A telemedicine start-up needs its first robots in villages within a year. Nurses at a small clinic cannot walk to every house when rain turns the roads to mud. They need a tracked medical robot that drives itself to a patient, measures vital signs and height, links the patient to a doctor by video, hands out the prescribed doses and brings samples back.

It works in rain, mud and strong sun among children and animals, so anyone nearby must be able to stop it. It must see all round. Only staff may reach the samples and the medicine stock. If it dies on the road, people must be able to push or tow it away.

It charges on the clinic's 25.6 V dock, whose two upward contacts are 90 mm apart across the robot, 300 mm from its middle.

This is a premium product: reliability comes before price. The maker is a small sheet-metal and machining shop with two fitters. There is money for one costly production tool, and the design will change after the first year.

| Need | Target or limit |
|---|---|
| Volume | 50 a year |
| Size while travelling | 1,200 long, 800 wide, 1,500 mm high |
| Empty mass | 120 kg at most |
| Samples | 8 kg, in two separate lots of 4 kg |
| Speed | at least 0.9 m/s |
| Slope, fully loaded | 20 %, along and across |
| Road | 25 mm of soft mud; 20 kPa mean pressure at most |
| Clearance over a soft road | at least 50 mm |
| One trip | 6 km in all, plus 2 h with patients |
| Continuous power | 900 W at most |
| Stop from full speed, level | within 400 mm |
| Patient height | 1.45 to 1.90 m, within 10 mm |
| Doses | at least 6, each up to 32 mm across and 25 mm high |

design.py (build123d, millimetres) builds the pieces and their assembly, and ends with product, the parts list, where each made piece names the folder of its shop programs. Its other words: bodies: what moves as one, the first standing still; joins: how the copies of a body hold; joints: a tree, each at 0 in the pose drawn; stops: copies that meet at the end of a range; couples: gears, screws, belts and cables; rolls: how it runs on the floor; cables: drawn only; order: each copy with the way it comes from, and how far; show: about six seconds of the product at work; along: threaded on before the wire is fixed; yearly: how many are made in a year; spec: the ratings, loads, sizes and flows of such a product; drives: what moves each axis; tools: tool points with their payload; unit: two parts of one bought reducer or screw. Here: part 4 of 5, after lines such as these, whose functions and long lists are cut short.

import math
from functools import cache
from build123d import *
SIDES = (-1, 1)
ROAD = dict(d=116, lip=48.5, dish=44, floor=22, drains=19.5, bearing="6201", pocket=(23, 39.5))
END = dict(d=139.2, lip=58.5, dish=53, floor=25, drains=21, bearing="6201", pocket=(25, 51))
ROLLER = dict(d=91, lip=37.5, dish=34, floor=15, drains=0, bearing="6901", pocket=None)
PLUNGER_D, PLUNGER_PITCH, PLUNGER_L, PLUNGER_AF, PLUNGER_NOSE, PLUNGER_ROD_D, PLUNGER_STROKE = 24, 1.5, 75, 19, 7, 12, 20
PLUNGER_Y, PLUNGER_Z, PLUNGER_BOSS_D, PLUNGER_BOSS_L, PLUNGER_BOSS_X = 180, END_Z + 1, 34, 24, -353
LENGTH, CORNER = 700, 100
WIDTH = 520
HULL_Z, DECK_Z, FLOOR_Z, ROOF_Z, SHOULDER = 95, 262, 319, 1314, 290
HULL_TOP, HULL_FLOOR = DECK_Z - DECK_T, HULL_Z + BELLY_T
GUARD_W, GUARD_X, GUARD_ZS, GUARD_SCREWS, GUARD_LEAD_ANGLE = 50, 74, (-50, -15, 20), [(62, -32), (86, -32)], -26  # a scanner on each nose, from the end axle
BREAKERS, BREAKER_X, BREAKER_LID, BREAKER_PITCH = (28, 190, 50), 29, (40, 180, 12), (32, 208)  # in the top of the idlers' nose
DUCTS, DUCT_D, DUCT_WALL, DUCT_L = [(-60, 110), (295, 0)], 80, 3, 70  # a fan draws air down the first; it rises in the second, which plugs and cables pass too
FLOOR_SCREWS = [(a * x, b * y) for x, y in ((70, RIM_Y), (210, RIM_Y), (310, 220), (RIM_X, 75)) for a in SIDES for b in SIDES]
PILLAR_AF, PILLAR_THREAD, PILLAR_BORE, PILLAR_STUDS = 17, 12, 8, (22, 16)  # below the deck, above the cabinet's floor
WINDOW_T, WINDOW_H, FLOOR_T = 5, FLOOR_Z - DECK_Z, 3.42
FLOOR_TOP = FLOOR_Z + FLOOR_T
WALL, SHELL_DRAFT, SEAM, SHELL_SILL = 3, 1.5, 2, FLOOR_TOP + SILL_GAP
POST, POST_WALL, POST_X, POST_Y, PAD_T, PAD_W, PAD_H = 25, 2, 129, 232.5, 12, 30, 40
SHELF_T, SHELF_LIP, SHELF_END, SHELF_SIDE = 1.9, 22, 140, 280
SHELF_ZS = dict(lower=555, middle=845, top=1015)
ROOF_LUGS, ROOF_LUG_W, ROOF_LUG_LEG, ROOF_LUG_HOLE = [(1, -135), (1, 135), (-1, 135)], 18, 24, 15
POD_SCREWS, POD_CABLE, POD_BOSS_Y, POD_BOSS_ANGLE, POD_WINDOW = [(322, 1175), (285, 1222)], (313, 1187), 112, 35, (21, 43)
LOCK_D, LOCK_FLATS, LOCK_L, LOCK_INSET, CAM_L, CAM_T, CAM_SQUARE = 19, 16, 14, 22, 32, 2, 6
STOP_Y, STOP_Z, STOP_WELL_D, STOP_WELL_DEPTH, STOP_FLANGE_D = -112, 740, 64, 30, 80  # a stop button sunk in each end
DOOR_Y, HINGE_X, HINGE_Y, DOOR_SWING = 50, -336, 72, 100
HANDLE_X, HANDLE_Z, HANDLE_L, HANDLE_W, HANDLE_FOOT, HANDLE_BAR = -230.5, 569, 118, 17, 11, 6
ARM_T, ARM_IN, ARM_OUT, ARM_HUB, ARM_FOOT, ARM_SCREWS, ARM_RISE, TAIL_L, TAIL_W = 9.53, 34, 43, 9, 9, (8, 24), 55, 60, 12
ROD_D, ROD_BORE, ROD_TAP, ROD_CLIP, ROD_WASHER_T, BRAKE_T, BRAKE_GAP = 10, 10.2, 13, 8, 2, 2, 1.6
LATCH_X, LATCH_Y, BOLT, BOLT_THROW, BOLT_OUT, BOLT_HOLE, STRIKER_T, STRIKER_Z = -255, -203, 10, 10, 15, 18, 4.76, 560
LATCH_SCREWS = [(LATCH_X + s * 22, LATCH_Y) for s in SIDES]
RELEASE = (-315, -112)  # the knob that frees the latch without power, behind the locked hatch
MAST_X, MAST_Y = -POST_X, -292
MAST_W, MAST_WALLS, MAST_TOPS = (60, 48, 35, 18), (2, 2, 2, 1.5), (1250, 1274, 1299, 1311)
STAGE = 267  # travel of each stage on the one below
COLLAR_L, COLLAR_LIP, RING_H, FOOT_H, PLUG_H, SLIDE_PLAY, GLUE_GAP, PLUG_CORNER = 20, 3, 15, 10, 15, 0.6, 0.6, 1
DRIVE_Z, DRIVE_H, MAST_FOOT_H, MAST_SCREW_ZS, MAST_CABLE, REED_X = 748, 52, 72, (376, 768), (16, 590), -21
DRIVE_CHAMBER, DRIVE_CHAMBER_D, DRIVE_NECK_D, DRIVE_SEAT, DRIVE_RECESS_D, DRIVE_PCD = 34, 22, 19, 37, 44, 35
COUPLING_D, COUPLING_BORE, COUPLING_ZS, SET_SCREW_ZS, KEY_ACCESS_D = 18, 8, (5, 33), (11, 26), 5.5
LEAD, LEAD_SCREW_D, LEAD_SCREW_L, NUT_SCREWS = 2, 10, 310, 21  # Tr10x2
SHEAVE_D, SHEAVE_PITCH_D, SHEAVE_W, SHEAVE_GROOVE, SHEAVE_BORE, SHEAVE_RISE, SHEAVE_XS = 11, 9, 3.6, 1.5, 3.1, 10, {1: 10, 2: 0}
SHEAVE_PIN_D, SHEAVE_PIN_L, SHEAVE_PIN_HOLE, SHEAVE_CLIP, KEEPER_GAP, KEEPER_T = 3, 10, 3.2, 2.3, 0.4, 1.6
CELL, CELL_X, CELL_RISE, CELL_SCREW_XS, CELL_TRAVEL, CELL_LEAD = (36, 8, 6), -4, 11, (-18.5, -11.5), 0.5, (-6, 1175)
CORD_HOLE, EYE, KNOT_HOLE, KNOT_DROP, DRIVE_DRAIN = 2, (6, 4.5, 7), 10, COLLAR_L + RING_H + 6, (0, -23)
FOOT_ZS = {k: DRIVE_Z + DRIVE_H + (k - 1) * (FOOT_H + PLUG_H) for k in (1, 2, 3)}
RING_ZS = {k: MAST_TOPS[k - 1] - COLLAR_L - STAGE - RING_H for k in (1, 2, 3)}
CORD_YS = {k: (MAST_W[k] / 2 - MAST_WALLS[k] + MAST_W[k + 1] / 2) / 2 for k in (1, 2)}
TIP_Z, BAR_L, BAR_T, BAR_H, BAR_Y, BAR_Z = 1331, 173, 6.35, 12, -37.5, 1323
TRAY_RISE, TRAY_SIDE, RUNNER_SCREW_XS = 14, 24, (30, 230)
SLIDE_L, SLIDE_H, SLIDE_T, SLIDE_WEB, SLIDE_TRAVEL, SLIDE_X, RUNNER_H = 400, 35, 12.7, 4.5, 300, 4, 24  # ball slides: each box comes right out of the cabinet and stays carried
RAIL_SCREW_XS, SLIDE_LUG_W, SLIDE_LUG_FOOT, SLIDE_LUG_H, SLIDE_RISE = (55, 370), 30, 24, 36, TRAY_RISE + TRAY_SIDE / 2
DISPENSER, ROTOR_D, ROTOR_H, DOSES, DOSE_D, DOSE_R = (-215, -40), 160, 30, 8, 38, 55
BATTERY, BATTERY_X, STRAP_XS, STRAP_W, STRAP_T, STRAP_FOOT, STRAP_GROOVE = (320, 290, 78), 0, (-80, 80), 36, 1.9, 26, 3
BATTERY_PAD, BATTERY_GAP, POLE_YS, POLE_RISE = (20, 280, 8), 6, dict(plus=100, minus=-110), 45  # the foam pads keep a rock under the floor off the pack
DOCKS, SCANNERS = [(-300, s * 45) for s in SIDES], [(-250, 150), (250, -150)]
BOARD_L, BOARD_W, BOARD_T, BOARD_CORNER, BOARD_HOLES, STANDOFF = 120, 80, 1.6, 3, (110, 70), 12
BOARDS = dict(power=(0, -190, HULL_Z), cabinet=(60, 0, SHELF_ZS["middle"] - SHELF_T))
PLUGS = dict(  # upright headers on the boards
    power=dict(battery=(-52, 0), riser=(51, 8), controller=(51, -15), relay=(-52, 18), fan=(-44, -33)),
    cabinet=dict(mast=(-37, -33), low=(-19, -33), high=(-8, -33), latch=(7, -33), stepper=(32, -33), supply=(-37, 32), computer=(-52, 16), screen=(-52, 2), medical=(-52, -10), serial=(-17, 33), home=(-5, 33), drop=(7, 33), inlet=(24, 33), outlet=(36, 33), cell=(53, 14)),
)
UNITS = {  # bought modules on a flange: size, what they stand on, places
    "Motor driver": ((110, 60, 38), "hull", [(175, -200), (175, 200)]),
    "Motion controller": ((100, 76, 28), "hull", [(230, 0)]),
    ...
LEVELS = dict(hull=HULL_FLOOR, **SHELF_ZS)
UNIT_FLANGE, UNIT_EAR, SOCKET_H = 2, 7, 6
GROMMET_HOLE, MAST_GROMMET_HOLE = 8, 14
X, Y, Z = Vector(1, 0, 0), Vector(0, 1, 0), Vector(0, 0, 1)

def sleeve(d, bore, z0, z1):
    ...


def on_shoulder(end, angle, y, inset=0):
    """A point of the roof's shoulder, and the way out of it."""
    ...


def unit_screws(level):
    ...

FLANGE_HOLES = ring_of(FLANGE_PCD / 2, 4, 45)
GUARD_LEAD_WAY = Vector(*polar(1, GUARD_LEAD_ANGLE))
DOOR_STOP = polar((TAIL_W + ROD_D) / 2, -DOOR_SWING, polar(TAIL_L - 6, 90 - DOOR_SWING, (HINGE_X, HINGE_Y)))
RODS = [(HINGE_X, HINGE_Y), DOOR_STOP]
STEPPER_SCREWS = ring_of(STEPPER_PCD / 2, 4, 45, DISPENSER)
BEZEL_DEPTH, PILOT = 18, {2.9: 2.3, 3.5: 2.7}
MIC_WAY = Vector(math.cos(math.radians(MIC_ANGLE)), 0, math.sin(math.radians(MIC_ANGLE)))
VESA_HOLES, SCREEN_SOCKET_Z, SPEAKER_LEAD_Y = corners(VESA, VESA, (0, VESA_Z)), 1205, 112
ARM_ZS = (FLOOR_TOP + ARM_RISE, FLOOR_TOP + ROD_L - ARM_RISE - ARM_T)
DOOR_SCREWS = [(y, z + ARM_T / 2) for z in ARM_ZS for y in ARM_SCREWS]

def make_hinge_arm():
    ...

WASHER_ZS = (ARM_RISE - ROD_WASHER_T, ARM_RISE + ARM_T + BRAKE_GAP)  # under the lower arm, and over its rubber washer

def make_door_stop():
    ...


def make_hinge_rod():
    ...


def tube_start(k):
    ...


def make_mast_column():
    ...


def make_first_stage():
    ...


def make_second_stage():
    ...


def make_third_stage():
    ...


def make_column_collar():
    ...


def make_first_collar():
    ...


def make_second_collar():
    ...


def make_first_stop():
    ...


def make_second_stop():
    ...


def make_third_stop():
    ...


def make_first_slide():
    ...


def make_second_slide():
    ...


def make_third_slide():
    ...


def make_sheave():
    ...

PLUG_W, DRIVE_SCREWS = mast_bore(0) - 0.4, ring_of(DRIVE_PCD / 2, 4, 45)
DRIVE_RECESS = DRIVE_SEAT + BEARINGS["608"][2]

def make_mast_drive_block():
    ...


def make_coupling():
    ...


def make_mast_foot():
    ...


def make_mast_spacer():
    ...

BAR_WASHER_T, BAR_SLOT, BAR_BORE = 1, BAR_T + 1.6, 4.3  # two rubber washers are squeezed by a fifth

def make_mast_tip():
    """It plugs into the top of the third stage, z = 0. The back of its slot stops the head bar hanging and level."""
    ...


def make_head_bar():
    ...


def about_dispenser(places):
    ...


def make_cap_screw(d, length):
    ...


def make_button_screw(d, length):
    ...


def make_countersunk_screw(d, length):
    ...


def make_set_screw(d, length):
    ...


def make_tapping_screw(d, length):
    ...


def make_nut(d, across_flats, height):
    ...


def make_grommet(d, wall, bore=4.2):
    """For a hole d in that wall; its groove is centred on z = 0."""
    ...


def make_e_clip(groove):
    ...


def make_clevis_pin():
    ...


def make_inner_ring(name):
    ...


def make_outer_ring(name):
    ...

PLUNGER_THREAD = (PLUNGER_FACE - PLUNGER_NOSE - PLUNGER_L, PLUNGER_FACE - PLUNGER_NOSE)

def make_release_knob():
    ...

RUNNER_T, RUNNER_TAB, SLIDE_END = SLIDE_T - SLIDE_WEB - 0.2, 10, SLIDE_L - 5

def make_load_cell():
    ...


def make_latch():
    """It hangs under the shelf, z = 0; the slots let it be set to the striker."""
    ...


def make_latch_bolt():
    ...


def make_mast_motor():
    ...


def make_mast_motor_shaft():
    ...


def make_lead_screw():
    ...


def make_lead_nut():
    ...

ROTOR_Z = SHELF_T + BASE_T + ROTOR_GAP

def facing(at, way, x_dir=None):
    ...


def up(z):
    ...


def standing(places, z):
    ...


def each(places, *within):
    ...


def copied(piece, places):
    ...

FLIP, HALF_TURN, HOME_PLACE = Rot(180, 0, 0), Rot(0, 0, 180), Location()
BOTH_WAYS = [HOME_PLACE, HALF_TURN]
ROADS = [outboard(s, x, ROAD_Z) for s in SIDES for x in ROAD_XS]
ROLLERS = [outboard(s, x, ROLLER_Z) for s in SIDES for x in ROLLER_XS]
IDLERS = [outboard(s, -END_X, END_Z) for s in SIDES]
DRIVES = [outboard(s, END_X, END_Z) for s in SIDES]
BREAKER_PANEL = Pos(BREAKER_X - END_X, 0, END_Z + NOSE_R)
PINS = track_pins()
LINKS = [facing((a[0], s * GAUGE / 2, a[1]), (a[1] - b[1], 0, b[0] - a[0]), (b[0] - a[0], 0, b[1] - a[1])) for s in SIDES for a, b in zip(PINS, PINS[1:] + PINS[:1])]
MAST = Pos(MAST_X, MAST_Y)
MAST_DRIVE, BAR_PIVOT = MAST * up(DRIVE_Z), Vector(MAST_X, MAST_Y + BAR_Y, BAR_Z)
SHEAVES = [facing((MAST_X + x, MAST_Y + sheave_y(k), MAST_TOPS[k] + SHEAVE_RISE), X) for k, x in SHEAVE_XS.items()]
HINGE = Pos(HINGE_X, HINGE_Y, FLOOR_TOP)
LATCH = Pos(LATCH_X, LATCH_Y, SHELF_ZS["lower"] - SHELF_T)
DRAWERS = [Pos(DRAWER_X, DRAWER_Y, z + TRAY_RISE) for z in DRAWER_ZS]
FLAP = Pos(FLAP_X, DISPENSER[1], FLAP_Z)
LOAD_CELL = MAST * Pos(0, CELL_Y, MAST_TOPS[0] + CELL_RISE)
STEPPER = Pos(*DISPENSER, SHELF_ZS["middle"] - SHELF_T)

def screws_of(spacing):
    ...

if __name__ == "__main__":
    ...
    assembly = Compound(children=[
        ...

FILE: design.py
        *copied(make_hinge_arm(), [Pos(HINGE_X, HINGE_Y, z) for z in ARM_ZS]),  # Hinge arm
        *copied(make_button_screw(4, 12), [facing((-LENGTH / 2, y, z), -X) for y, z in DOOR_SCREWS]),  # Door screw
        HINGE * make_hinge_rod(),  # Hinge rod-1
        Pos(*DOOR_STOP, FLOOR_TOP) * make_door_stop(),  # Door stop-1
        *copied(make_cap_screw(5, 12), each(standing(RODS, FLOOR_Z), FLIP) + standing(RODS, SHELF_ZS["middle"])),  # Hinge screw
        *copied(sleeve(20, 10.5, 0, ROD_WASHER_T), [HINGE * up(z) for z in WASHER_ZS]),  # Hinge washer
        HINGE * up(WASHER_ZS[1] - BRAKE_T) * sleeve(2 * ARM_HUB, 10.5, 0, BRAKE_T),  # Door brake-1
        *copied(make_e_clip(ROD_CLIP), [HINGE * up(WASHER_ZS[0]) * FLIP, HINGE * up(WASHER_ZS[1] + ROD_WASHER_T)]),  # Hinge clip
        LATCH * make_latch(),  # Latch-1
        LATCH * make_latch_bolt(),  # Latch bolt-1
        *copied(make_cap_screw(4, 6), each(standing(LATCH_SCREWS, LATCH.position.Z - UNIT_FLANGE), FLIP)),  # Latch screw
        Pos(*RELEASE, SHELF_ZS["middle"]) * make_release_knob(),  # Release knob-1
        Pos(*RELEASE, SHELF_ZS["middle"] - SHELF_T) * FLIP * make_nut(6, 10, 5.2),  # Release nut-1
        # Mast
        MAST * up(FLOOR_Z) * make_mast_column(),  # Mast column-1
        MAST * facing((MAST_CABLE[0], (MAST_W[0] - MAST_WALLS[0]) / 2, MAST_CABLE[1]), Y) * make_grommet(MAST_GROMMET_HOLE, MAST_WALLS[0]),  # Mast grommet-1
        MAST * up(tube_start(1)) * make_first_stage(),  # First stage-1
        MAST * up(tube_start(2)) * make_second_stage(),  # Second stage-1
        MAST * up(tube_start(3)) * make_third_stage(),  # Third stage-1
        MAST * up(MAST_TOPS[0]) * make_column_collar(),  # Column collar-1
        MAST * up(MAST_TOPS[1]) * make_first_collar(),  # First collar-1
        MAST * up(MAST_TOPS[2]) * make_second_collar(),  # Second collar-1
        *copied(make_first_stop(), each([MAST * up(RING_ZS[1])], *BOTH_WAYS)),  # First stop
        *copied(make_second_stop(), each([MAST * up(RING_ZS[2])], *BOTH_WAYS)),  # Second stop
        *copied(make_third_stop(), each([MAST * up(RING_ZS[3])], *BOTH_WAYS)),  # Third stop
        MAST * up(FOOT_ZS[1]) * make_first_slide(),  # First slide-1
        MAST * up(FOOT_ZS[2]) * make_second_slide(),  # Second slide-1
        MAST * up(FOOT_ZS[3]) * make_third_slide(),  # Third slide-1
        *copied(make_sheave(), SHEAVES),  # Sheave
        *copied(make_clevis_pin(), each(SHEAVES, up(SHEAVE_PIN_L / 2))),  # Sheave pin
        *copied(make_e_clip(SHEAVE_CLIP), each(SHEAVES, FLIP * up(SHEAVE_PIN_L / 2 + 0.3))),  # Sheave clip
        LOAD_CELL * make_load_cell(),  # Load cell-1
        *copied(make_tapping_screw(2.9, 13), [LOAD_CELL * Pos(x, 0, CELL[2]) for x in CELL_SCREW_XS]),  # Cell screw
        MAST * up(MAST_TOPS[3]) * make_mast_tip(),  # Mast tip-1
        facing(BAR_PIVOT - X * BAR_T / 2, X, Y) * make_head_bar(),  # Head bar-1
        *copied(sleeve(9, BAR_BORE, 0, BAR_WASHER_T), [facing(BAR_PIVOT + s * X * BAR_SLOT / 2, -s * X) for s in SIDES]),  # Bar washer
        facing(BAR_PIVOT - X * MAST_W[3] / 2, -X) * sleeve(5, 4, -5, 0),  # Bar insert-1
        facing(BAR_PIVOT + X * MAST_W[3] / 2, X) * make_countersunk_screw(4, 18),  # Bar screw-1
        MAST_DRIVE * make_mast_drive_block(),  # Mast drive block-1
        MAST_DRIVE * make_mast_motor(),  # Mast motor-1
        MAST_DRIVE * make_mast_motor_shaft(),  # Mast motor shaft-1
        *copied(make_cap_screw(4, 50), each([MAST_DRIVE], *standing(DRIVE_SCREWS, DRIVE_RECESS))),  # Mast motor screw
        MAST_DRIVE * make_coupling(),  # Coupling-1
        *copied(make_set_screw(4, 5), [MAST_DRIVE * facing((8.5, 0, z), X) for z in SET_SCREW_ZS]),  # Set screw
        MAST_DRIVE * up(DRIVE_SEAT) * make_inner_ring("608"),  # Screw bearing inner-1
        MAST_DRIVE * up(DRIVE_SEAT) * make_outer_ring("608"),  # Screw bearing outer-1
        MAST_DRIVE * make_lead_screw(),  # Lead screw-1
        MAST * up(FOOT_ZS[1]) * make_lead_nut(),  # Lead nut-1
        *copied(make_tapping_screw(2.9, 13), each([MAST * up(FOOT_ZS[1] - 2)], *screws_of(NUT_SCREWS))),  # Nut screw
        MAST * up(FLOOR_Z) * make_mast_foot(),  # Mast foot-1
        MAST * facing((0, PLUG_W / 2, MAST_SCREW_ZS[0]), Y) * sleeve(7, 6, -10, 0),  # Foot insert-1
        *copied(make_mast_spacer(), [MAST * facing((0, MAST_W[0] / 2, z), Y) for z in MAST_SCREW_ZS]),  # Mast spacer
        *copied(make_cap_screw(6, 55), [facing((MAST_X, POST / 2 - POST_Y, z), Y) for z in MAST_SCREW_ZS]),  # Mast screw
    ])


# ======== The product
def some(name, first, last=None):
    return [f"{name}-{k}" for k in range(first, (last or first) + 1)]


def one(*names):
    return [f"{name}-1" for name in names]


def nth(name, k, per=1):
    """The copies that belong to the k-th of several like units, counted from 0."""
    return some(name, k * per + 1, (k + 1) * per)


def made(material, finish, *names):
    return {name: {"folder": name.lower().replace(" ", "_"), "material": material, "finish": finish} for name in names}


def standard(size, *names, **more):
    return {name: {"bought": size, **more} for name in names}


def bought(name, what, grams, finish="black plastic", **more):
    return {name: {"bought": what, "grams": grams, "finish": finish, **more}}


def thread(male, d, pitch, start, end):
    return {"male": male, "d": d, "pitch": pitch, "from": list(start), "to": list(end)}


def tapped(d, pitch, places, z0, z1):
    return [thread(False, d, pitch, (x, y, z0), (x, y, z1)) for x, y in places]


def security_screw(name, length):
    return bought(name, f"button head security screw M4 x {length}, pin in hexalobular socket", 1.4, "stainless steel", material="stainless steel 304", threads=[thread(True, 4, 0.7, (0, 0, 0), (0, 0, -length))])


def sealed_bearing(name, size, inner_grams, outer_grams, play="normal"):
    return {f"{name} bearing {ring}": {"bought": f"ball bearing {size}-2RS, sealed both sides, {play} clearance", "grams": grams, "finish": "steel", "material": "bearing steel 100Cr6"} for ring, grams in (("inner", inner_grams), ("outer", outer_grams))}


SHEET, BAR, STAINLESS = "aluminium 5052-H32", "aluminium 6061-T6", "stainless steel 303"
GREY, GREY_PAINT, WHEEL_GREY, MAST_GREY, MAST_PLASTIC, PALE = "#474c50 plastic", "#474c50 paint", "#a3a3a0 paint", "#6b6b62 paint", "#6b6b62 plastic", "#868a8a paint"
GEARMOTOR = "brushless motor 24 V 350 W 3000 rpm with right-angle gearbox 25:1, freewheel clutch with switch, spring-applied brake 2 Nm, encoder 1024 lines"
MAST_MOTOR, STEPPER_UNIT = "DC motor 24 V 20 W with planetary gearbox 30:1, 400 rpm, and encoder", "NEMA 17 stepper 1 A with self-locking worm gearbox 30:1"
LATCH_UNIT, LEAD_SET = "spring-bolt latch with release solenoid 24 V 0.8 A, closure switch and release lever", "lead screw Tr10x2 with turned end and flanged bronze nut"
GROMMET, CIRCLIP = "rubber grommet for an 8 mm hole, bore 4", "circlip DIN 471 20 x 1.2"
PLUNGER_UNIT = "gas spring plunger M24x1.5 with thread lock and wiper, 700 N, stroke 20"
SLIDE_UNIT, FLAP_UNIT = "ball slide 400 x 35 x 12.7, travel 300, 30 kg a pair, with hold-in detent brake 12 N and out-stop", "spring-closed push flap 70 x 64 in a sealed frame"
BUTTON_THREAD = [thread(True, 22, 1.5, (0, 0, 0), (0, 0, -20))]

pieces = {
    **made("PA6-GF30", "#232323 plastic", "Track link"),
    **made("steel C45", "blackened steel", "Spike"),
    **made("TPU", "#38382e plastic", "Road tread", "End tread", "Roller tread"),
    **made("stainless steel 420", "blackened steel", "Track pin"),
    **made(BAR, WHEEL_GREY, "Road wheel", "Idler", "Drive disc", "Road cap", "Roller cap", "Idler cap", "Drive cap"),
    **made("acetal (POM)", "#a3a3a0 plastic", "Return roller"),
    **made(STAINLESS, "stainless steel", "Stub axle", "Pillar", "Hinge rod", "Door stop", "Coupling", "Wheel spacer", "Roller spacer"),
    **made("alloy steel 42CrMo4", "zinc steel", "Idler axle", "Crank pivot", "Drive shaft"),
    **made("steel C45", "zinc steel", "Sprocket"),
    **made(BAR, "#3c4043 paint", "Axle housing", "Idler crank", "Side plate", "Plate spacer"),
    **made(BAR, GREY_PAINT, "Hull floor", "Plunger boss"),
    **made(SHEET, GREY_PAINT, "Hull wall", "Far hull wall", "Hull rim", "Nose", "Idler nose", "Nose rib", "Drive cheek", "Idler cheek", "Deck", "Deck plate", "Cabinet floor", "Lower shelf", "Middle shelf", "Top shelf", "Roof lug", "Slide lug"),
    **made("aluminium 6063-T6", GREY_PAINT, "Frame post", "Mast post"),
    **made(SHEET, "aluminium", "Battery strap", "Drawer", "Screen carrier", "Hinge arm"),
    **made("foam", "black rubber", "Floor gasket"),
    **made("foam", "#474c50 rubber", "Sill gasket"),
    **made("acrylic", "clear", "Window", "Air duct", "Rotor cover"),
    **made("ASA", GREY, "Near shell", "Far shell", "Roof", "Hatch", "Service hatch", "Hood face", "Near hood cheek", "Far hood cheek", "Shell pad", "Panel frame"),
    **made(SHEET, PALE, "Door", "Striker"),
    **made("PC", "#808385 plastic", "Square panel"),
    **made("PA12", GREY_PAINT, "Camera pod", "Left pod end", "Right pod end", "Stop well"),
    **made("PA12", "#b4b4b0 plastic", "Camera bezel", "Pickup cup"),
    **made(BAR, "#77705e paint", "Handle"),
    **made("aluminium 6063-T6", MAST_GREY, "Mast column", "First stage", "Second stage", "Third stage"),
    **made(BAR, MAST_GREY, "Head bar", "Mast spacer"),
    **made(BAR, "aluminium", "Mast drive block"),
    **made("PA12", MAST_PLASTIC, "Column collar", "First collar", "Second collar", "First stop", "Second stop", "Third stop", "First slide", "Second slide", "Third slide", "Mast tip", "Mast foot"),
    **made("brass C360", "brass", "Sheave"),
    **made("acetal (POM)", "white plastic", "Dispenser rotor"),
    **made("ABS", "white plastic", "Dispenser base"),
    **made("foam", "#30508c plastic", "Box jacket", "Box lid"),
    **made("PETG", "white plastic", "Box liner"),
    **made("FR4", "green", "Power board", "Cabinet board"),
    **standard("ISO4762 M3x8", "Board screw"),
    **standard("ISO4762 M4x6", "Module screw", "Scanner screw", "Latch screw"),
    **standard("ISO4762 M4x8", "Cup screw"),
    **standard("ISO4762 M4x16", "Guard scanner screw"),
    **standard("ISO4762 M4x50", "Mast motor screw", "Fan screw"),
    **standard("ISO4762 M5x12", "Hinge screw", "Shell screw"),
    **standard("ISO4762 M6x20", "Hub screw", finish="stainless steel"),
    **standard("ISO4762 M6x30", "Housing screw"),
    **standard("ISO4762 M6x55", "Mast screw"),
    **standard("ISO4762 M8x40", "Plate screw"),
    **standard("ISO7380 M4x6", "Rail screw", "Runner screw", "Cam screw"),
    **standard("ISO7380 M4x8", "Screen screw"),
    **standard("ISO7380 M4x10", "Breaker screw", "Handle screw"),
    **standard("ISO7380 M4x12", "Hood screw"),
    **standard("ISO7380 M5x16", "Floor screw"),
    **standard("ISO10642 M3x12", "Stepper screw"),
    **standard("ISO10642 M4x18", "Bar screw"),
    **standard("ISO4026 M4x5", "Set screw"),
    **standard("TAPPING 2.9x9.5", "Camera screw"),
    **standard("TAPPING 2.9x13", "Nut screw", "Cell screw"),
    **standard("TAPPING 3.5x16", "Pod end screw", "Pod screw"),
    **standard("ISO10511 M4", "Module nut", "Fan nut"),
    **standard("ISO7040 M5", "Strap nut"),
    **standard("ISO7040 M8", "Hull nut"),
    **standard("ISO4032 M6", "Release nut"),
    **standard("ISO4032 M10", "Axle nut"),
    **standard("ISO4032 M12x1", "Pillar nut"),
    **standard("ISO4035 M16x1.5", "Dock nut"),
    **standard("NYLON M4", "Roof washer"),
    **standard("ISO7089 M8", "Hull washer"),
    **standard("ISO7089 M10", "Hinge washer"),
    **standard("DIN6799 2.3", "Sheave clip", flexible=True),
    **standard("DIN6799 7", "Track clip", flexible=True),
    **standard("DIN6799 8", "Hinge clip", flexible=True),
    **standard("STUD M4x15", "Module stud"),
    **standard("STUD M4x38", "Fan stud"),
    **standard("STUD M5x15", "Strap stud"),
    **standard("CLINCH M4", "Shelf nut", "Lip nut", "Lug nut", "Breaker nut"),
    **standard("STANDOFF M3x12", "Board standoff"),
    **standard("STANDOFF M4x20", "Hood standoff"),
    **standard("INSERT M4x5", "Bar insert"),
    **standard("INSERT M6x10", "Foot insert"),
    **standard("MAGNET 6x3", "Magnet"),
    **standard("BEARING 608", "Screw bearing inner", "Screw bearing outer"),
    **sealed_bearing("Wheel", "6201", 11, 26, "C3"),  # 0.011 to 0.025 of play, of which the tight seat takes about 0.012
    **sealed_bearing("Roller", "6901", 3.5, 7.5),
    **sealed_bearing("Drive", "6204", 32, 74, "C3"),  # the tight seats take up normal play
    **security_screw("Roof screw", 10),
    **security_screw("End screw", 10),
    **security_screw("Door screw", 12),
    **bought("Hub washer", "ribbed lock washer 6.4 x 10 x 0.7", 0.3, "stainless steel", material="stainless spring steel 301"),
    **bought("Floor ring", "spacer ring 5.3 x 10 x 2", 0.9, "stainless steel", material="stainless steel 304"),
    **bought("Floor washer", "bonded sealing washer M5", 0.4, "stainless steel", material="stainless steel 304"),
    **bought("Floor standoff", "blind self-clinching standoff M3 x 12", 1, "stainless steel", material="stainless steel 303", threads=tapped(3, 0.5, [(0, 0)], STANDOFF, STANDOFF - 8)),
    **bought("Battery pad", "self-adhesive foam strip 20 x 8", 7, "black rubber", material="foam"),
    **bought("Sheave pin", "clevis pin 3 x 12 with clip groove", 0.8, "stainless steel", material="stainless steel 303"),
    **bought("Bar washer", "rubber washer 4.3 x 9 x 1", 0.1, "black rubber", material="rubber EPDM"),
    **bought("Door brake", "rubber washer 10.5 x 18 x 2", 0.4, "black rubber", material="rubber EPDM"),
    **bought("Drawer buffer", "rubber buffer 20 x 30", 11, "black rubber", material="rubber EPDM"),
    **bought("Hatch seal", "self-adhesive EPDM seal strip 6 x 3", 14, "black rubber", material="rubber EPDM"),
    **bought("Service seal", "self-adhesive EPDM seal strip 6 x 3", 13, "black rubber", material="rubber EPDM"),
    **bought("Hatch lock", "sealed cam lock M19x1, keyed alike", 32, "chrome", threads=[thread(True, LOCK_D, 1, (0, 0, 0), (0, 0, -LOCK_L)), *tapped(4, 0.7, [(0, 0)], -LOCK_L - CAM_T, 7 - LOCK_L)]),
    **bought("Lock nut", "nut M19x1 of a cam lock", 4, "zinc steel", threads=tapped(LOCK_D, 1, [(0, 0)], 0, 4)),
    **bought("Lock gasket", "rubber gasket 19.5 x 23.5 x 1 of a cam lock", 0.2, "black rubber", material="rubber EPDM"),
    **bought("Lock cam", "cranked cam 32 long for a cam lock", 10, "zinc steel"),
    **bought("Rotor screw", "knurled thumb screw DIN 653 M4 x 12", 7, "stainless steel", material="stainless steel 303", threads=[thread(True, 4, 0.7, (0, 0, 0), (0, 0, -12))]),
    **bought("Circlip", CIRCLIP, 2, "blackened steel", material="spring steel"),
    **bought("Pivot circlip", CIRCLIP, 2, "stainless steel", material="stainless spring steel 301"),
    **bought("Crank bush", "flanged dry plain bush 20 x 23 x 11, fibre-filled polymer", 2.5),
    **bought("Gear key", "parallel key DIN 6885 A 6x6x32", 9, "steel", material="steel C45"),
    **bought("Wheel key", "parallel key DIN 6885 A 6x6x22", 6, "steel", material="steel C45"),
    **bought("Shaft seal", "lip seal DIN 3760 25x47x7", 14, "black rubber", material="rubber NBR"),
    **bought("Plunger", PLUNGER_UNIT, 170, "zinc steel", threads=[thread(True, PLUNGER_D, PLUNGER_PITCH, *[(0, 0, z) for z in PLUNGER_THREAD])]),
    **bought("Plunger rod", PLUNGER_UNIT, 35, "chrome"),
    **bought("Drawer rail", SLIDE_UNIT, 180, "zinc steel", threads=tapped(4, 0.7, [(x, 0) for x in RAIL_SCREW_XS], SLIDE_T, SLIDE_T - SLIDE_WEB)),
    **bought("Drawer runner", SLIDE_UNIT, 110, "zinc steel", threads=tapped(4, 0.7, [(x, 0) for x in RUNNER_SCREW_XS], 0, RUNNER_T)),
    **bought("Gearmotor", GEARMOTOR, 4900, "black paint", threads=tapped(6, 1, FLANGE_HOLES, 0, -14)),
    **bought("Gearmotor output", GEARMOTOR, 600, "steel"),
    **bought("Battery", "lithium iron phosphate battery 25.6 V 50 Ah with management board, protection and thermistor", 13000, "#274a7a plastic"),
    **bought("Motor driver", "brushless motor driver 24 V 20 A, 45 A peak, with encoder input, brake output, safe torque off and safe brake control", 320, "aluminium"),
    **bought("Motion controller", "motion controller with inertial unit and CAN, 12 V 3 W", 160),
    **bought("Breaker panel", "sealed breaker panel 48 V with lockable lid: 80 A main switch, 25 A, 10 A and 2 A, and a charging socket", 380),
    **bought("Minus bar", "covered bus bar 150 A with eight studs", 110),
    **bought("Isolator", "remote battery isolator 24 V 100 A with charge relay", 300, "#b02820 plastic"),
    **bought("Contactor", "contactor 24 V 100 A", 300),
    **bought("Safety relay", "configurable two-channel safety relay 24 V 3 W with muting inputs and monitored reset", 190, "#d8b810 plastic"),
    **bought("Vital signs module", "vital signs module 12 V 8 W: blood pressure, oximeter, temperature", 650, "white plastic"),
    **bought("Medical interface", "medical isolation supply and USB isolator 12 V 15 W", 150, "white plastic"),
    **bought("Computer", "navigation computer 18 to 36 V 25 W with heat sink and 21 W USB hub", 750, "aluminium"),
    **bought("Radio", "long-range radio and mobile modem 5 V 4 W", 110),
    **bought("Amplifier", "USB audio amplifier 5 V 2 x 3 W", 70),
    **bought("Satellite antenna", "RTK satellite receiver with patch antenna, 5 V 1 W", 130, "white plastic"),
    **bought("Scanner", "2D laser scanner 360 degrees, 5 V 1 W", 47),
    **bought("Colour camera", "HD colour camera module, USB 5 V", 30, "#2a2a30 plastic"),
    **bought("Monochrome camera", "monochrome camera module, USB 5 V", 30),
    **bought("Depth camera", "time-of-flight camera module, USB 5 V", 35),
    **bought("Stereo camera", "stereo camera, 120 mm baseline, USB 5 V", 165),
    **bought("Screen", "open-frame touch screen 15.6 inch, 12 V 10 W, VESA 75", 1100, threads=tapped(4, 0.7, VESA_HOLES, 0, 8)),
    **bought("Speaker", "loudspeaker 70 x 26, 4 ohm 3 W", 28),
    **bought("Microphone", "panel microphone 8 mm", 4, "#868a8a plastic"),
    **bought("Patient panel", "flanged socket panel for cuff, oximeter and thermometer", 70, "white plastic"),
    **bought("Fan", "fan 80 x 25, 24 V 2 W", 80),
    **bought("Fan filter", "louvred filter grille IP54 for an 80 mm fan", 30, "#474c50 plastic"),
    **bought("Fan guard", "finger guard for an 80 mm fan", 14),
    **bought("Stop button", "mushroom stop button 22 mm, two break contacts", 55, "#c0281e plastic", threads=BUTTON_THREAD),
    **bought("Key switch", "key switch 22 mm: off, on, and reset with spring return", 60, "chrome", threads=BUTTON_THREAD),
    **bought("Button nut", "ring nut M22x1.5", 4, threads=tapped(22, 1.5, [(0, 0)], 0, 6)),
    **bought("Guard scanner", "guarding laser scanner 24 V 4 W, IP65, with switched fields and two self-testing outputs", 200, threads=[t for s in SIDES for t in tapped(4, 0.7, GUARD_SCREWS, s * GUARD_W / 2, s * (GUARD_W / 2 - 9))]),
    **bought("Dock contact", "sealed insulated charging contact M16, 20 A", 45, "copper", threads=[thread(True, 16, 1.5, (0, 0, 0), (0, 0, 16))]),
    **bought("Near seam seal", "EPDM lap seal profile, 1.95 m", 80, "#3c4043 rubber", material="rubber EPDM"),
    **bought("Far seam seal", "EPDM lap seal profile, 2.42 m", 100, "#3c4043 rubber", material="rubber EPDM"),
    **bought("Door seal", "self-adhesive EPDM lip seal, foot 7 x 3, soft lip 1 thick", 45, "black rubber", material="rubber EPDM"),
    **bought("Lead grommet", GROMMET, 0.3, "black rubber", material="rubber EPDM"),
    **bought("Nose grommet", GROMMET, 0.3, "black rubber", material="rubber EPDM"),
    **bought("Mast grommet", "slit rubber grommet for a 14 mm hole, bore 4", 1, "black rubber", material="rubber EPDM"),
    **bought("Freewheel plug", "rubber blanking plug for a 16 mm hole", 1.5, "black rubber", material="rubber EPDM"),
    **bought("Flap frame", FLAP_UNIT, 18, "#868a8a plastic", material="PC"),
    **bought("Flap", FLAP_UNIT, 16, "#868a8a plastic", material="PC"),
    **bought("Release knob", "pull knob M6 of a Bowden cable", 12, "#c0281e plastic", threads=[thread(True, 6, 1, (0, 0, 0), (0, 0, -14))]),
    **bought("Load cell", "beam load cell 2 kg, 5 V bridge, potted", 5, "aluminium"),
    **bought("Latch", LATCH_UNIT, 130, "zinc steel"),
    **bought("Latch bolt", LATCH_UNIT, 20, "stainless steel"),
    **bought("Mast motor", MAST_MOTOR, 480, "steel", threads=tapped(4, 0.7, DRIVE_SCREWS, 0, -8)),
    **bought("Mast motor shaft", MAST_MOTOR, 11, "steel"),
    **bought("Lead screw", LEAD_SET, 170, "stainless steel"),
    **bought("Lead nut", LEAD_SET, 30, "bronze"),
    **bought("Stepper", STEPPER_UNIT, 430, "black paint", threads=tapped(3, 0.5, about_dispenser(STEPPER_SCREWS), 0, -8)),
    **bought("Stepper shaft", STEPPER_UNIT, 25, "steel", threads=tapped(4, 0.7, [(0, 0)], ROTOR_Z + ROTOR_H - 1, ROTOR_Z + ROTOR_H - 12)),
    **bought("Reed switch", "reed switch in a 6 mm barrel", 3),
    **bought("Drop sensor", "optical sensor in a 6 mm barrel, 5 V", 4),
}

pieces["Pillar"]["threads"] = [thread(True, PILLAR_THREAD, 1, (0, 0, z), (0, 0, z + s * stud)) for s, z, stud in zip(SIDES, (0, WINDOW_H), PILLAR_STUDS)]
pieces["Plunger boss"]["threads"] = tapped(PLUNGER_D, PLUNGER_PITCH, [(0, 0)], 0, -PLUNGER_BOSS_L)


def joined(how, first, *others):
    return [[first, other, how] for other in others]


def paired(how, firsts, seconds):
    """Each of the firsts with its share of the seconds."""
    per = len(seconds) // len(firsts)
    return [[firsts[k // per], second, how] for k, second in enumerate(seconds)]


def put(copies, way=None, travel=40):
    return {"put": copies} if way is None else {"put": copies, "from": [round(v, 4) for v in way], "travel": travel}


def aside(name, *steps):
    return {"group": name, "steps": list(steps)}


def hinge(name, at, axis, on="frame", **more):
    return {"name": name, "type": "hinge", "on": on, "moves": name, "at": list(at), "axis": list(axis), **more}


def slide(name, at, axis, travel, on="frame", **more):
    return {"name": name, "type": "slide", "on": on, "moves": name, "at": list(at), "axis": list(axis), "range": [0, travel], **more}


SIDE_NAMES, STAGES, LINK_COUNT = ("near", "far"), ("First", "Second", "Third"), len(PINS)
WHEELS = [  # joint, place, tread diameter, wheel, treads, bearing's name, its pair's number, axle, cap
    *[(f"road wheel {k + 1}", p, ROAD["d"], nth("Road wheel", k), nth("Road tread", k, 2), "Wheel", k, nth("Stub axle", k), nth("Road cap", k)) for k, p in enumerate(ROADS)],
    *[(f"roller {k + 1}", p, ROLLER["d"], nth("Return roller", k), nth("Roller tread", k, 2), "Roller", k, nth("Stub axle", k + len(ROADS)), nth("Roller cap", k)) for k, p in enumerate(ROLLERS)],
    *[(f"{SIDE_NAMES[k]} idler", p, END["d"], nth("Idler", k), nth("End tread", k, 2), "Wheel", k + len(ROADS), nth("Idler axle", k), nth("Idler cap", k)) for k, p in enumerate(IDLERS)],
]
HULL_STUDS = len(unit_screws("hull"))
FLOOR_STUDS = some("Module stud", 1, HULL_STUDS) + some("Strap stud", 1, 4) + some("Floor standoff", 1, 4)
POSTS, SHELVES = one("Mast post") + some("Frame post", 1, 3), one("Lower shelf", "Middle shelf", "Top shelf")
HULL_WALLS = one("Hull wall", "Far hull wall")

bodies = {
    "frame": one("Deck"),
    "mast screw": one("Lead screw", "Coupling", "Mast motor shaft", "Screw bearing inner") + some("Set screw", 1, 2),
    "mast": one("First stage", "First collar", "First slide", "Lead nut", "Sheave pin", "Sheave clip") + some("First stop", 1, 2) + some("Nut screw", 1, 2) + ["Magnet-2"],
    "second stage": one("Second stage", "Second collar", "Second slide") + some("Second stop", 1, 2) + ["Sheave pin-2", "Sheave clip-2"],
    "third stage": one("Third stage", "Third slide", "Mast tip", "Bar screw", "Bar insert") + some("Third stop", 1, 2) + some("Bar washer", 1, 2),
    "first sheave": ["Sheave-1"],
    "second sheave": ["Sheave-2"],
    "head bar": one("Head bar"),
    "door": one("Door", "Handle", "Striker", "Flap frame") + some("Handle screw", 1, 2) + some("Drawer buffer", 1, 2) + some("Hinge arm", 1, 2) + some("Door screw", 1, 4),
    "latch": one("Latch bolt"),
    "flap": one("Flap"),
    "dispenser": one("Stepper shaft", "Dispenser rotor", "Rotor cover", "Rotor screw", "Magnet"),
}
joints = [
    slide("mast", (MAST_X, MAST_Y, MAST_TOPS[0]), Z, STAGE),
    slide("second stage", (MAST_X, MAST_Y, MAST_TOPS[1]), Z, STAGE, "mast"),
    slide("third stage", (MAST_X, MAST_Y, MAST_TOPS[2]), Z, STAGE, "second stage"),
    hinge("mast screw", MAST_DRIVE.position, -Z),
    hinge("first sheave", SHEAVES[0].position, X, "mast"),
    hinge("second sheave", SHEAVES[1].position, X, "second stage"),
    hinge("head bar", BAR_PIVOT, -X, "third stage", range=[0, 90], holds_by=one("Bar washer", "Head bar")),
    slide("latch", LATCH.position, -Z, BOLT_THROW),
    hinge("door", (HINGE_X, HINGE_Y, HANDLE_Z), -Z, range=[0, DOOR_SWING], after={"latch": BOLT_THROW}, holds_by=one("Door brake", "Hinge arm")),
    hinge("flap", FLAP.position, -Y, "door", range=[0, 90], holds_by="hand"),
    hinge("dispenser", STEPPER.position + Z * ROTOR_Z, Z),
]
joins = [
    # Hull, frame and door are TIG welded. ASA is solvent cemented to itself; other glue is epoxy in the mast and polyurethane elsewhere.
    # Screws and plain nuts in metal get medium thread locker, which also seals those that pass the hull's wall
    # Axle flanges, plate spacers, breaker panel, pillars, scanners, pods, hood, lenses, screen and the leads in the shell are bedded in sealant, and the window in 1 mm of polyurethane: drawn face to face
    *joined("weld", "Deck-1", *HULL_WALLS, *some("Deck plate", 1, 4)), *joined("weld", HULL_WALLS[0], "Deck plate-2", "Deck plate-3"), *joined("weld", HULL_WALLS[1], "Deck plate-1", "Deck plate-4"), ["Door-1", "Striker-1", "weld"], *joined("weld", "Hull rim-1", *HULL_WALLS), [*HULL_WALLS, "weld"],

    *joined("weld", "Nose-1", *some("Drive cheek", 1, 2), *some("Nose rib", 1, 2), *HULL_WALLS), *joined("weld", "Idler nose-1", *some("Idler cheek", 1, 2), *some("Nose rib", 3, 4), *HULL_WALLS),
    *[join for name in ("Drive cheek", "Idler cheek", "Plunger boss") for join in paired("weld", HULL_WALLS, some(name, 1, 2))],
    *paired("weld", one("Cabinet floor", "Lower shelf"), some("Slide lug", 1, 8)),
    *joined("weld", "Cabinet floor-1", *POSTS, *some("Roof lug", 1, 3)), *[[post, tray, "weld"] for post in POSTS for tray in SHELVES],
    *[[plate, clear, "glue"] for plate in one("Deck", "Cabinet floor") for clear in some("Window", 1, 2) + some("Air duct", 1, 2)], *joined("glue", "Cabinet floor-1", *some("Sill gasket", 1, 2)),
    *joined("glue", "Hull floor-1", *one("Floor gasket"), *some("Battery pad", 1, 2)), *joined("glue", "Door-1", *one("Flap frame"), *some("Drawer buffer", 1, 2)),
    *paired("glue", one("Hatch", "Service hatch"), one("Hatch seal", "Service seal")),
    # Clinched
    *joined("press", "Lower shelf-1", *some("Shelf nut", 1, 6)), *joined("press", "Middle shelf-1", *some("Shelf nut", 7, 8)), *joined("press", "Top shelf-1", *some("Shelf nut", 9, 16)),
    *paired("press", 2 * SHELVES[1:], some("Lip nut", 1, 8)), *paired("press", some("Roof lug", 1, 3), some("Lug nut", 1, 3)),
    *joined("press", "Middle shelf-1", *some("Board standoff", 1, 4)), *joined("press", "Screen carrier-1", *some("Hood standoff", 1, 4)), *joined("press", "Hull floor-1", *FLOOR_STUDS),
    *joined("press", "Deck-1", *some("Fan stud", 1, 4)), *joined("press", "Idler nose-1", *some("Breaker nut", 1, 4)),
    # Bearings, bushes, seals, axles, pivots and spikes are pressed. The treads are stretched into their beds, and bonded where these are metal
    *paired("press", some("Track link", 1, 2 * LINK_COUNT), some("Spike", 1, 2 * LINK_COUNT)),
    *paired("press", [f"{name}-{k + first}" for k in (0, 1) for name, first in (("Idler cheek", 1), ("Nose rib", 3))], some("Crank bush", 1, 4)),
    *paired("press", some("Axle housing", 1, 2), some("Drive bearing outer", 1, 4)), *paired("press", some("Drive shaft", 1, 2), some("Drive bearing inner", 1, 4)),
    *paired("press", some("Axle housing", 1, 2), some("Shaft seal", 1, 2)), *[join for name in ("Idler axle", "Crank pivot") for join in paired("press", some("Idler crank", 1, 2), some(name, 1, 2))],
    *paired("glue", some("Drive disc", 1, 4), [f"End tread-{k}" for k in (6, 5, 8, 7)]),
    *paired("glue", one("Near shell", "Far shell"), some("Shell pad", 1, 12)), *paired("glue", one("Near shell", "Far shell"), some("Camera bezel", 1, 2)),
    *joined("glue", "Near shell-1", *one("Panel frame", "Near seam seal", "Door seal")), ["Roof-1", "Door seal-1", "glue"], ["Far shell-1", "Far seam seal-1", "glue"], ["Panel frame-1", "Square panel-1", "glue"],
    *joined("glue", "Hood face-1", *one("Near hood cheek", "Far hood cheek", "Microphone"), *some("Speaker", 1, 2)),
    *joined("glue", "Roof-1", *one("Patient panel", "Near seam seal", "Far seam seal", "Camera pod"), *some("Stop well", 1, 2)),
    *paired("glue", one("Mast column", "First stage", "Second stage"), one("Column collar", "First collar", "Second collar")),
    *[[f"{name} stage-1", f"{name} {part}", "glue"] for name in STAGES for part in ("stop-1", "stop-2", "slide-1")], ["Third stage-1", "Mast tip-1", "glue"],
    ["Mast foot-1", "Foot insert-1", "press"], ["Mast tip-1", "Bar insert-1", "press"],  # melted in hot
    ["Mast drive block-1", "Screw bearing outer-1", "press"], ["Lead screw-1", "Screw bearing inner-1", "press"],
    ["Dispenser rotor-1", "Magnet-1", "press"], ["First slide-1", "Magnet-2", "glue"], ["Dispenser base-1", "Reed switch-1", "glue"], *joined("glue", "Mast column-1", *some("Reed switch", 2, 3)), ["Pickup cup-1", "Drop sensor-1", "glue"],
    *paired("glue", some("Drawer", 1, 2), some("Box jacket", 1, 2)), *paired("glue", some("Box jacket", 1, 2), some("Box liner", 1, 2)), *paired("press", some("Box liner", 1, 2), some("Box lid", 1, 2)),
]
for k, name in enumerate(("lower drawer", "upper drawer")):
    bodies[name] = [f"{part}-{k + 1}" for part in ("Drawer", "Box jacket", "Box liner", "Box lid")] + nth("Drawer runner", k, 2) + nth("Runner screw", k, 4)
    joints.append(slide(name, DRAWERS[k].position, -X, SLIDE_TRAVEL, holds_by=nth("Drawer runner", 2 * k) + nth("Drawer rail", 2 * k), after={"latch": BOLT_THROW, "door": DOOR_SWING}))
for k, side in enumerate(SIDE_NAMES):
    singles = ("Gearmotor output", "Drive shaft", "Circlip", "Gear key", "Wheel key", "Sprocket", "Drive cap")
    bodies[f"{side} drive"] = [f"{part}-{k + 1}" for part in singles] + nth("Drive disc", k, 2) + nth("Drive bearing inner", k, 2) + nth("End tread", k + 2, 2) + [f"Hub {part}-{len(WHEELS) + k + 1}" for part in ("washer", "screw")]
    joints.append(hinge(f"{side} drive", DRIVES[k].position, Y))
for name, place, _, wheel, treads, bearing, k, axle_copy, _ in WHEELS:
    bodies[name] = wheel + treads + nth(f"{bearing} bearing outer", k, 2)
    joints.append(hinge(name, place.position, Y))
    joins += joined("press", *wheel, *nth(f"{bearing} bearing outer", k, 2)) + joined("glue" if bearing == "Wheel" else "press", *wheel, *treads)

# ---- Order of assembly
order = [
    put(one("Deck")), put(some("Fan stud", 1, 4), Z), put(HULL_WALLS[:1], -Y), put(HULL_WALLS[1:], Y), put(some("Deck plate", 1, 4), -Z), put(one("Hull rim"), -Z), put(one("Nose"), X),
    aside("idler nose", put(one("Idler nose")), put(some("Breaker nut", 1, 4), -Z, 20)), put(["@idler nose"], -X),
    *[put(nth("Drive cheek", k) + nth("Idler cheek", k), s * Y) for k, s in enumerate(SIDES)],
    put(some("Nose rib", 1, 4), -Z), put(some("Plunger boss", 1, 2), -X), put(["Nose grommet-1"], X, 15), put(["Nose grommet-2"], -X, 15), put(["Guard scanner-1"], X, 60), put(["Guard scanner-2"], -X, 60),
    put([f"Guard scanner screw-{k}" for k in (1, 3, 6, 8)], -Y), put([f"Guard scanner screw-{k}" for k in (2, 4, 5, 7)], Y),
    put(one("Breaker panel") + some("Freewheel plug", 1, 2), Z, 60), put(some("Breaker screw", 1, 4), Z),
    put(["Fan-3"], -Z, 170), put(["Fan guard-3"], -Z, 150), put(some("Fan nut", 9, 12), -Z, 150), put(some("Pillar", 1, 4), Z),
    *[{"put": nth("Pillar nut", k + 2, 2), "path": [[0, 0, -20], [-40 * end, 0, 0], [0, 0, -160]]} for k, end in enumerate(SIDES)],
]
for k, s in enumerate(SIDES):
    out, side, discs, treads = s * Y, SIDE_NAMES[k], nth("Drive disc", k, 2), nth("End tread", k + 2, 2)
    bearings = [[f"Drive bearing {ring}-{2 * k + n}" for ring in ("inner", "outer")] for n in (1, 2)]
    stubs = [*range(6 * k, 6 * k + 6), *range(len(ROADS) + 3 * k, len(ROADS) + 3 * k + 3)]
    order += [
        {"put": nth("Gearmotor", k) + nth("Gearmotor output", k), "path": [[-150, 0, 0], [0, 0, -140]]},
        aside(f"{side} shaft", put(nth("Drive shaft", k)), put(bearings[1], -out, 200)),  # pressed by its inner ring; it enters the housing by its outer, and the second bearing goes on by both
        aside(f"{side} axle", put(nth("Axle housing", k)), put([f"@{side} shaft"], out, 200), put(bearings[0], -out, 70), put(nth("Shaft seal", k), out),
              {"put": nth("Circlip", k), "in_place": "opened"}, put(nth("Gear key", k) + nth("Wheel key", k), Z, 10)),
        put([f"@{side} axle"], out, 70), put(nth("Housing screw", k, 4), out),
        aside(f"{side} inner disc", put(discs[:1]), put(treads[1:], -out)), aside(f"{side} outer disc", put(discs[1:]), put(treads[:1], out)),
        put([f"@{side} inner disc"], out, 60), put(nth("Sprocket", k), out), put([f"@{side} outer disc"], out), put(nth("Drive cap", k), out),
        put(nth("Hub washer", len(WHEELS) + k), out), put(nth("Hub screw", len(WHEELS) + k), out),
        put(nth("Plunger", k) + nth("Plunger rod", k), -X, 70), put(nth("Crank bush", 2 * k), out, 15), put(nth("Crank bush", 2 * k + 1), -out, 15),
        aside(f"{side} crank", put(nth("Idler crank", k)), put(nth("Idler axle", k), out), put(nth("Crank pivot", k), out, 180)),
        put([f"@{side} crank"], out, 150), {"put": nth("Pivot circlip", k), "in_place": "opened"},
        aside(f"{side} plate", put(nth("Side plate", k)), put([f"Stub axle-{n + 1}" for n in stubs], out), put([f"Axle nut-{n + 1}" for n in stubs], -out)),
        put(nth("Plate spacer", k, 4), out), put([f"@{side} plate"], out, 25), put(nth("Plate screw", k, 4), out, 45),
        *[{"put": nth(f"Hull {part}", k, 4), "path": [list(-35 * out), [0, 0, -130]]} for part in ("washer", "nut")],
    ]
for n, (name, place, _, wheel, treads, bearing, k, _, cap) in enumerate(WHEELS):
    out = Y * math.copysign(1, place.position.Y)
    rings = [[f"{bearing} bearing {ring}-{2 * k + m}" for ring in ("inner", "outer")] for m in (1, 2)]
    order += [aside(name, put(wheel), put(treads[:1], out), put(treads[1:], -out), put(rings[0], out), put(nth(f"{bearing} spacer", k), -out), put(rings[1], -out)),
              put([f"@{name}"], out, 50), put(cap, out), put(nth("Hub washer", n), out), put(nth("Hub screw", n), out)]
for k, place in enumerate(LINKS):
    out = (place * up(-1)).position - place.position
    order += [aside(f"link {k + 1}", put(nth("Track link", k)), put(nth("Spike", k), out, 30)), put([f"@link {k + 1}"], out, 25)]
HULL_UNITS = one("Motion controller", "Minus bar", "Isolator", "Contactor", "Safety relay") + some("Motor driver", 1, 2)
POD_WAY = on_shoulder(-1, POD_BOSS_ANGLE, 0)[1]
order += [
    *[put(nth("Track pin", k, LINK_COUNT), s * Y, 90) for k, s in enumerate(SIDES)], put(some("Track clip", 1, 2 * LINK_COUNT), Z, 12),
    aside("floor", put(one("Hull floor")), put(FLOOR_STUDS + some("Dock contact", 1, 2), -Z), put(some("Dock nut", 1, 2) + some("Battery pad", 1, 2) + one("Floor gasket"), Z),
          put(some("Floor ring", 1, len(FLOOR_SCREWS)) + HULL_UNITS + one("Power board"), Z), put(some("Module nut", 1, HULL_STUDS) + some("Board screw", 1, 4), Z, 80),
          put(one("Battery"), Z, 80), put(some("Battery strap", 1, 2), Z, 150), put(some("Strap nut", 1, 4), Z, 150)),
    put(["Window-1"], Z), put(["Window-2"], Z), put(some("Air duct", 1, 2), Z),
    aside("lower shelf", put(one("Lower shelf")), put(some("Shelf nut", 1, 4), -Z), put(some("Shelf nut", 5, 6), Z)),
    aside("middle shelf", put(one("Middle shelf")), put(some("Shelf nut", 7, 8), Z), put(some("Lip nut", 1, 2), X), put(some("Lip nut", 5, 6), -X), put(some("Board standoff", 1, 4), -Z)),
    aside("top shelf", put(one("Top shelf")), put(some("Shelf nut", 9, 16), -Z), put(some("Lip nut", 3, 4), X), put(some("Lip nut", 7, 8), -X)),
    *[aside(f"lug {k + 1}", put(nth("Roof lug", k)), put(nth("Lug nut", k), -end * X)) for k, (end, _) in enumerate(ROOF_LUGS)],
    aside("hinge", put(one("Hinge rod")), *[put([copy], -Z, 75) for copy in ("Hinge washer-2", "Door brake-1", "Hinge arm-1", "Hinge washer-1")], put(some("Hinge clip", 1, 2), -X, 15), put(["Hinge arm-2"], Z, 75)),
    aside("cabinet frame", put(one("Cabinet floor")), put(POSTS + some("Slide lug", 1, 4), Z), *[put([f"@lug {k}"], Z) for k in (1, 2, 3)], put(["@lower shelf"], Z, 15),
          put(some("Slide lug", 5, 8), Z), put(one("Door stop"), Z, 250), put(["@middle shelf"], Z, 15), put(["@top shelf"], Z, 15), {"put": ["@hinge"], "path": [[0, 30, 0], [19, 0, 0], [0, 240, 0]]},
          put(some("Hinge screw", 1, 2), -Z, 15), put(some("Hinge screw", 3, 4), Z, 15)),
    put(["@cabinet frame"], Z), put(some("Pillar nut", 1, 4), Z, 20), *[{"put": nth("Scanner", k), "path": [[0, 0, 25], [0, y, 0]]} for k, (_, y) in enumerate(SCANNERS)], put(some("Scanner screw", 1, 4), Z, 15),
    *[{"put": nth("Sill gasket", k), "path": [[0, 0, 30], [0, 280 * s, 0]]} for k, s in enumerate((1, -1))],
    aside("cup", put(one("Pickup cup")), put(one("Drop sensor"), -Y, 15)), put(["@cup"], -Z, 30), put(some("Cup screw", 1, 2), -Z),
    *[aside(f"drawer {k + 1}", put(nth("Drawer", k)), *[put(nth("Drawer rail", 2 * k + n) + nth("Drawer runner", 2 * k + n), s * Y) for n, s in enumerate(SIDES)],
            *[put(nth("Runner screw", 2 * k + n, 2), -s * Y) for n, s in enumerate(SIDES)]) for k in (0, 1)],
    {"put": ["@drawer 1"], "path": [[0, 0, 35], [680, 0, 0]]}, put(["@drawer 2"], -X, 450), *[put(nth("Rail screw", n, 2), SIDES[n % 2] * Y, 15) for n in range(4)],
    put(one("Stepper", "Stepper shaft"), -Z, 65), put(one("Dispenser base"), Z), put(some("Stepper screw", 1, 4), Z, 15), put(["Reed switch-1"], -Z),
    aside("rotor", put(one("Dispenser rotor")), put(["Magnet-1"], -Z, 10)), put(["@rotor"], Z), put(one("Rotor cover"), Z, 10), put(one("Rotor screw"), Z, 15),
    put(one("Cabinet board", "Vital signs module", "Medical interface", "Computer", "Radio", "Amplifier", "Satellite antenna"), Z, 15), {"put": one("Latch", "Latch bolt"), "path": [[0, 0, -40], [0, -100, 0]]},
    put(some("Module screw", 1, len(unit_screws("lower") + unit_screws("top"))), Z, 75), put(some("Board screw", 5, 8), Z), put(some("Latch screw", 1, 2), -Z, 60),
    put(one("Release knob"), Z, 20), put(one("Release nut"), -Z, 20),
    aside("near side", put(one("Near shell")), put(some("Shell pad", 1, 6) + one("Panel frame", "Camera bezel", "Near seam seal"), Y), put(one("Square panel"), -Y),
          put(["Stop button-4"], -Y), put(["Button nut-5"], Y), put(["Colour camera-1"], Y), put(some("Camera screw", 1, 2), Y)),
    aside("far side", put(one("Far shell")), put(some("Shell pad", 7, 12) + ["Camera bezel-2", "Far seam seal-1", "Fan-1"], -Y), put(["Colour camera-2"], -Y), put(some("Camera screw", 3, 4), -Y),
          put(["Fan filter-1", "Stop button-3", "Key switch-1"], Y), put(some("Fan screw", 1, 4), Y, 55), put(some("Button nut", 3, 4) + ["Fan guard-1"], -Y), put(some("Fan nut", 1, 4), -Y)),
    put(["@near side"], -Y, 120), put(some("Shell screw", 1, 6), Y, 110), put(["@far side"], Y, 120), put(some("Shell screw", 7, 12), -Y, 110),
    aside("third stage", put(one("Third stage")), put(one("Third slide"), -Z), put(["Third stop-1"], Y), put(["Third stop-2"], -Y)),
    aside("second collar", put(one("Second collar")), put(["Sheave-2"], Y, 15), put(["Sheave pin-2"], X, 15), put(["Sheave clip-2"], Z, 10)),
    aside("first collar", put(one("First collar")), put(["Sheave-1"], Y, 15), put(["Sheave pin-1"], X, 15), put(["Sheave clip-1"], Z, 10)),
    aside("second stage", put(one("Second stage")), put(one("Second slide"), -Z), put(["Second stop-1"], Y), put(["Second stop-2"], -Y)),
    aside("first stage", put(one("First stage")), put(one("First slide"), -Z), put(["First stop-1"], Y), put(["First stop-2"], -Y), put(["Magnet-2"], Y, 10), put(one("Lead nut"), -Z), put(some("Nut screw", 1, 2), -Z)),
    aside("lead screw", put(one("Screw bearing inner", "Screw bearing outer")), put(one("Lead screw"), Z)),  # pressed on the bench, with the anvil under the inner ring
    aside("lift", put(one("Mast motor", "Mast motor shaft")), put(one("Coupling"), Z), put(["Set screw-1"], X, 10), put(one("Mast drive block"), Z), put(some("Mast motor screw", 1, 4), Z, 60),
          put(["@lead screw"], Z), put(["Set screw-2"], X), put(["@first stage"], Z, 320)),
    aside("foot", put(one("Mast foot")), put(one("Foot insert"), Y, 15)),
    aside("column collar", put(one("Column collar")), put(one("Load cell"), Y, 15), put(some("Cell screw", 1, 2), Z, 20)),
    aside("mast", put(one("Mast column")), put(one("Mast grommet"), Y, 10), put(["@foot"], -Z, 70), put(["@lift"], Z, 630), put(["@column collar"], Z, 60), put(["@second stage"], Z, 460), put(["@first collar"], Z, 60),
          put(["@third stage"], Z, 460), put(["@second collar"], Z, 50), put(one("Mast tip"), Z), put(one("Bar insert"), -X), put(one("Head bar"), -Y), put(some("Bar washer", 1, 2), -Y), put(one("Bar screw"), X), put(some("Reed switch", 2, 3), Y, 10)),
    put(some("Mast spacer", 1, 2), -Y, 50), put(["@mast"], -Y), put(some("Mast screw", 1, 2), Y, 130),
    *[step for k in (0, 1) for step in (
        aside(f"box {k + 1}", put(nth("Box jacket", k)), *[put(nth(f"Box {part}", k), Z, 110) for part in ("liner", "lid")]), {"put": [f"@box {k + 1}"], "path": [[0, 0, 22], [100, 0, 0], [0, 0, 10], [580, 25, 0]]})],
    put(one("Door seal"), Z, 5),
    aside("camera pod", put(one("Camera pod")), put(["Right pod end-2"], -Y), put(["Left pod end-2"], Y), put(some("Pod end screw", 1, 2), Y, 20), put(some("Pod end screw", 3, 4), -Y, 20),
          put(some("Monochrome camera", 1, 2) + one("Depth camera", "Stereo camera"), X, 20), put(some("Camera screw", 9, 16), X, 15)),
    aside("roof", put(one("Roof")), put(["@camera pod"], -X), put(some("Pod screw", 1, 2), -POD_WAY, 20)),
    put(["@roof"], Z, 1000), put(some("Roof washer", 1, 2) + one("Patient panel"), X), put(some("Roof screw", 1, 2), X), put(["Roof washer-3"], -X), put(["Roof screw-3"] + some("End screw", 1, 4), -X),
    *[step for k, end in enumerate(SIDES) for step in (
        aside(f"stop {k + 1}", put(nth("Stop well", k)), put(nth("Stop button", k), end * X), put(nth("Button nut", k), -end * X)), put([f"@stop {k + 1}"], end * X, 70))],
    aside("screen", put(one("Screen carrier")), put(some("Hood standoff", 1, 4), -X), put(some("Lead grommet", 1, 2), X, 10), put(one("Screen"), X), put(some("Screen screw", 1, 4), -X)),
    put(["@screen"], X), put(some("End screw", 5, 8), X),
    aside("hood", put(one("Hood face")), put(one("Near hood cheek"), -Y), put(one("Far hood cheek"), Y), put(some("Speaker", 1, 2), -X), put(one("Microphone"), MIC_WAY, 20),
          put(["Left pod end-1"], -Y), put(["Right pod end-1"], Y), put(some("Pod end screw", 5, 6), Y, 20), put(some("Pod end screw", 7, 8), -Y, 20),
          put(some("Colour camera", 3, 4), -X, 20), put(some("Camera screw", 5, 8), -X, 15)),
    put(["@hood"], X, 270), put(some("Hood screw", 1, 4), X),
    aside("door", put(one("Door")), put(one("Striker"), Y), put(one("Flap frame", "Flap"), -X), put(one("Handle"), -Y), put(some("Handle screw", 1, 2), Y), put(some("Drawer buffer", 1, 2), X)),
    {**put(["@door"], (-1, -1, 0), 110), "aside": {"Latch bolt-1": [0, 0, -BOLT_THROW]}}, put(some("Door screw", 1, 4), -X),
    {"put": ["@floor"], "path": [[0, 0, -88], [-860, 0, 0]]}, put(some("Floor washer", 1, len(FLOOR_SCREWS)), -Z), put(some("Floor screw", 1, len(FLOOR_SCREWS)), -Z),
]
OUTLET_STEPS = [put(["Fan-2"], -Y), put(["Fan filter-2"], Y), put(some("Fan screw", 5, 8), Y, 55), put(["Fan guard-2"], -Y), put(some("Fan nut", 5, 8), -Y)]
for k, (hatch, seal, out, more) in enumerate((("Hatch", "Hatch seal", -X, []), ("Service hatch", "Service seal", Y, OUTLET_STEPS))):
    order += [aside(hatch.lower(), put(one(hatch)), put(one(seal), -out), *[put(nth(part, k, 2), out) for part in ("Lock gasket", "Hatch lock")],
                    *[put(nth(part, k, 2), -out) for part in ("Lock nut", "Lock cam", "Cam screw")], *more),
              put([f"@{hatch.lower()}"], out, 50)]  # unlocked; the key then turns each cam a quarter, behind the skin


# ---- Wiring
def lead(d, *points, finish="black rubber"):
    """A cable on the frame along straight runs, with round corners."""
    points = [Vector(p) for p in points]
    runs = [b - a for a, b in zip(points, points[1:])]
    through = [(points[0], runs[0])]
    for k, (before, after) in enumerate(zip(runs, runs[1:])):
        reach = min(4.5 * d, before.length * (0.49 if k else 0.9), after.length * (0.49 if k < len(runs) - 2 else 0.9))
        through += [(points[k + 1] - before.normalized() * reach, before), (points[k + 1] + after.normalized() * reach, after)]
    through.append((points[-1], runs[-1]))
    return {"d": d, "finish": finish, "through": [["frame", list(p), list(way.normalized())] for p, way in through]}


def socket(name, along=0, k=0):
    size, level, places = UNITS[name]
    return Vector(places[k][0] + along, places[k][1], LEVELS[level] + size[2] + SOCKET_H)


def plug(board, name):
    return Vector(BOARDS[board]) + Vector(*PLUGS[board][name], STANDOFF + BOARD_T)


def breaker(y):
    """A terminal on the breaker panel, and the way out of the nose."""
    face = BREAKER_PANEL.position + Vector(BREAKERS[0] / 2, y, -33)
    return face, face + 46 * X


def guard_lead(nose):
    """From a guard scanner in through its grommet."""
    return [(nose * Pos(GUARD_LEAD_WAY * r)).position for r in ((GUARD_X - GUARD_W / 2) / GUARD_LEAD_WAY.X, 25)]


def rise(point, z):
    """Straight up from a socket to that height."""
    return point, Vector(point.X, point.Y, z)


def drop(point, z):
    return rise(point, z)[::-1]


def hop(d, start, end, z, *between, **more):
    return lead(d, *rise(start, z), *[(x, y, z) for x, y in between], *drop(end, z), **more)


def riser(x, y, z0, z1):
    return (x, y, z0), (x, y, z1)


def cord(k, below, carrier, above):
    """Braided polyethylene, 1.5 kN: from the load cell or eye on the collar below, over stage k's sheave, down to the next stage's stop ring."""
    x, inner, top = MAST_X + SHEAVE_XS[k], MAST_Y + CORD_YS[k], MAST_TOPS[k] + SHEAVE_RISE
    outer = inner + SHEAVE_PITCH_D
    return {"d": 1, "finish": "white plastic", "through": [
        [below, [x, outer, MAST_TOPS[k - 1] + (CELL_RISE if k == 1 else COLLAR_LIP + EYE[2])], [0, 0, 1]], [carrier, [x, outer, top], [0, 0, 1]], [carrier, [x, (inner + outer) / 2, top + SHEAVE_PITCH_D / 2], [0, -1, 0]],
        [carrier, [x, inner, top], [0, 0, -1]], [above, [x, inner, RING_ZS[k + 1]], [0, 0, -1]]]}


RED, YELLOW, BLUE = "#b02820 rubber", "#d8b810 rubber", "#3060a8 rubber"
LANE, DUCT_X, POLE_X, POLE_Z = 238, DUCTS[1][0] + 20, BATTERY_X - BATTERY[0] / 2 - 8, HULL_FLOOR + BATTERY_GAP + POLE_RISE
BACK_Y, CAMERA_BACK = WIDTH / 2 - 34, WIDTH / 2 - WALL - BEZEL_DEPTH - 12
UNDER_MIDDLE = SHELF_ZS["middle"] - SHELF_T
STOP_BACK = LENGTH / 2 - STOP_WELL_DEPTH - 34
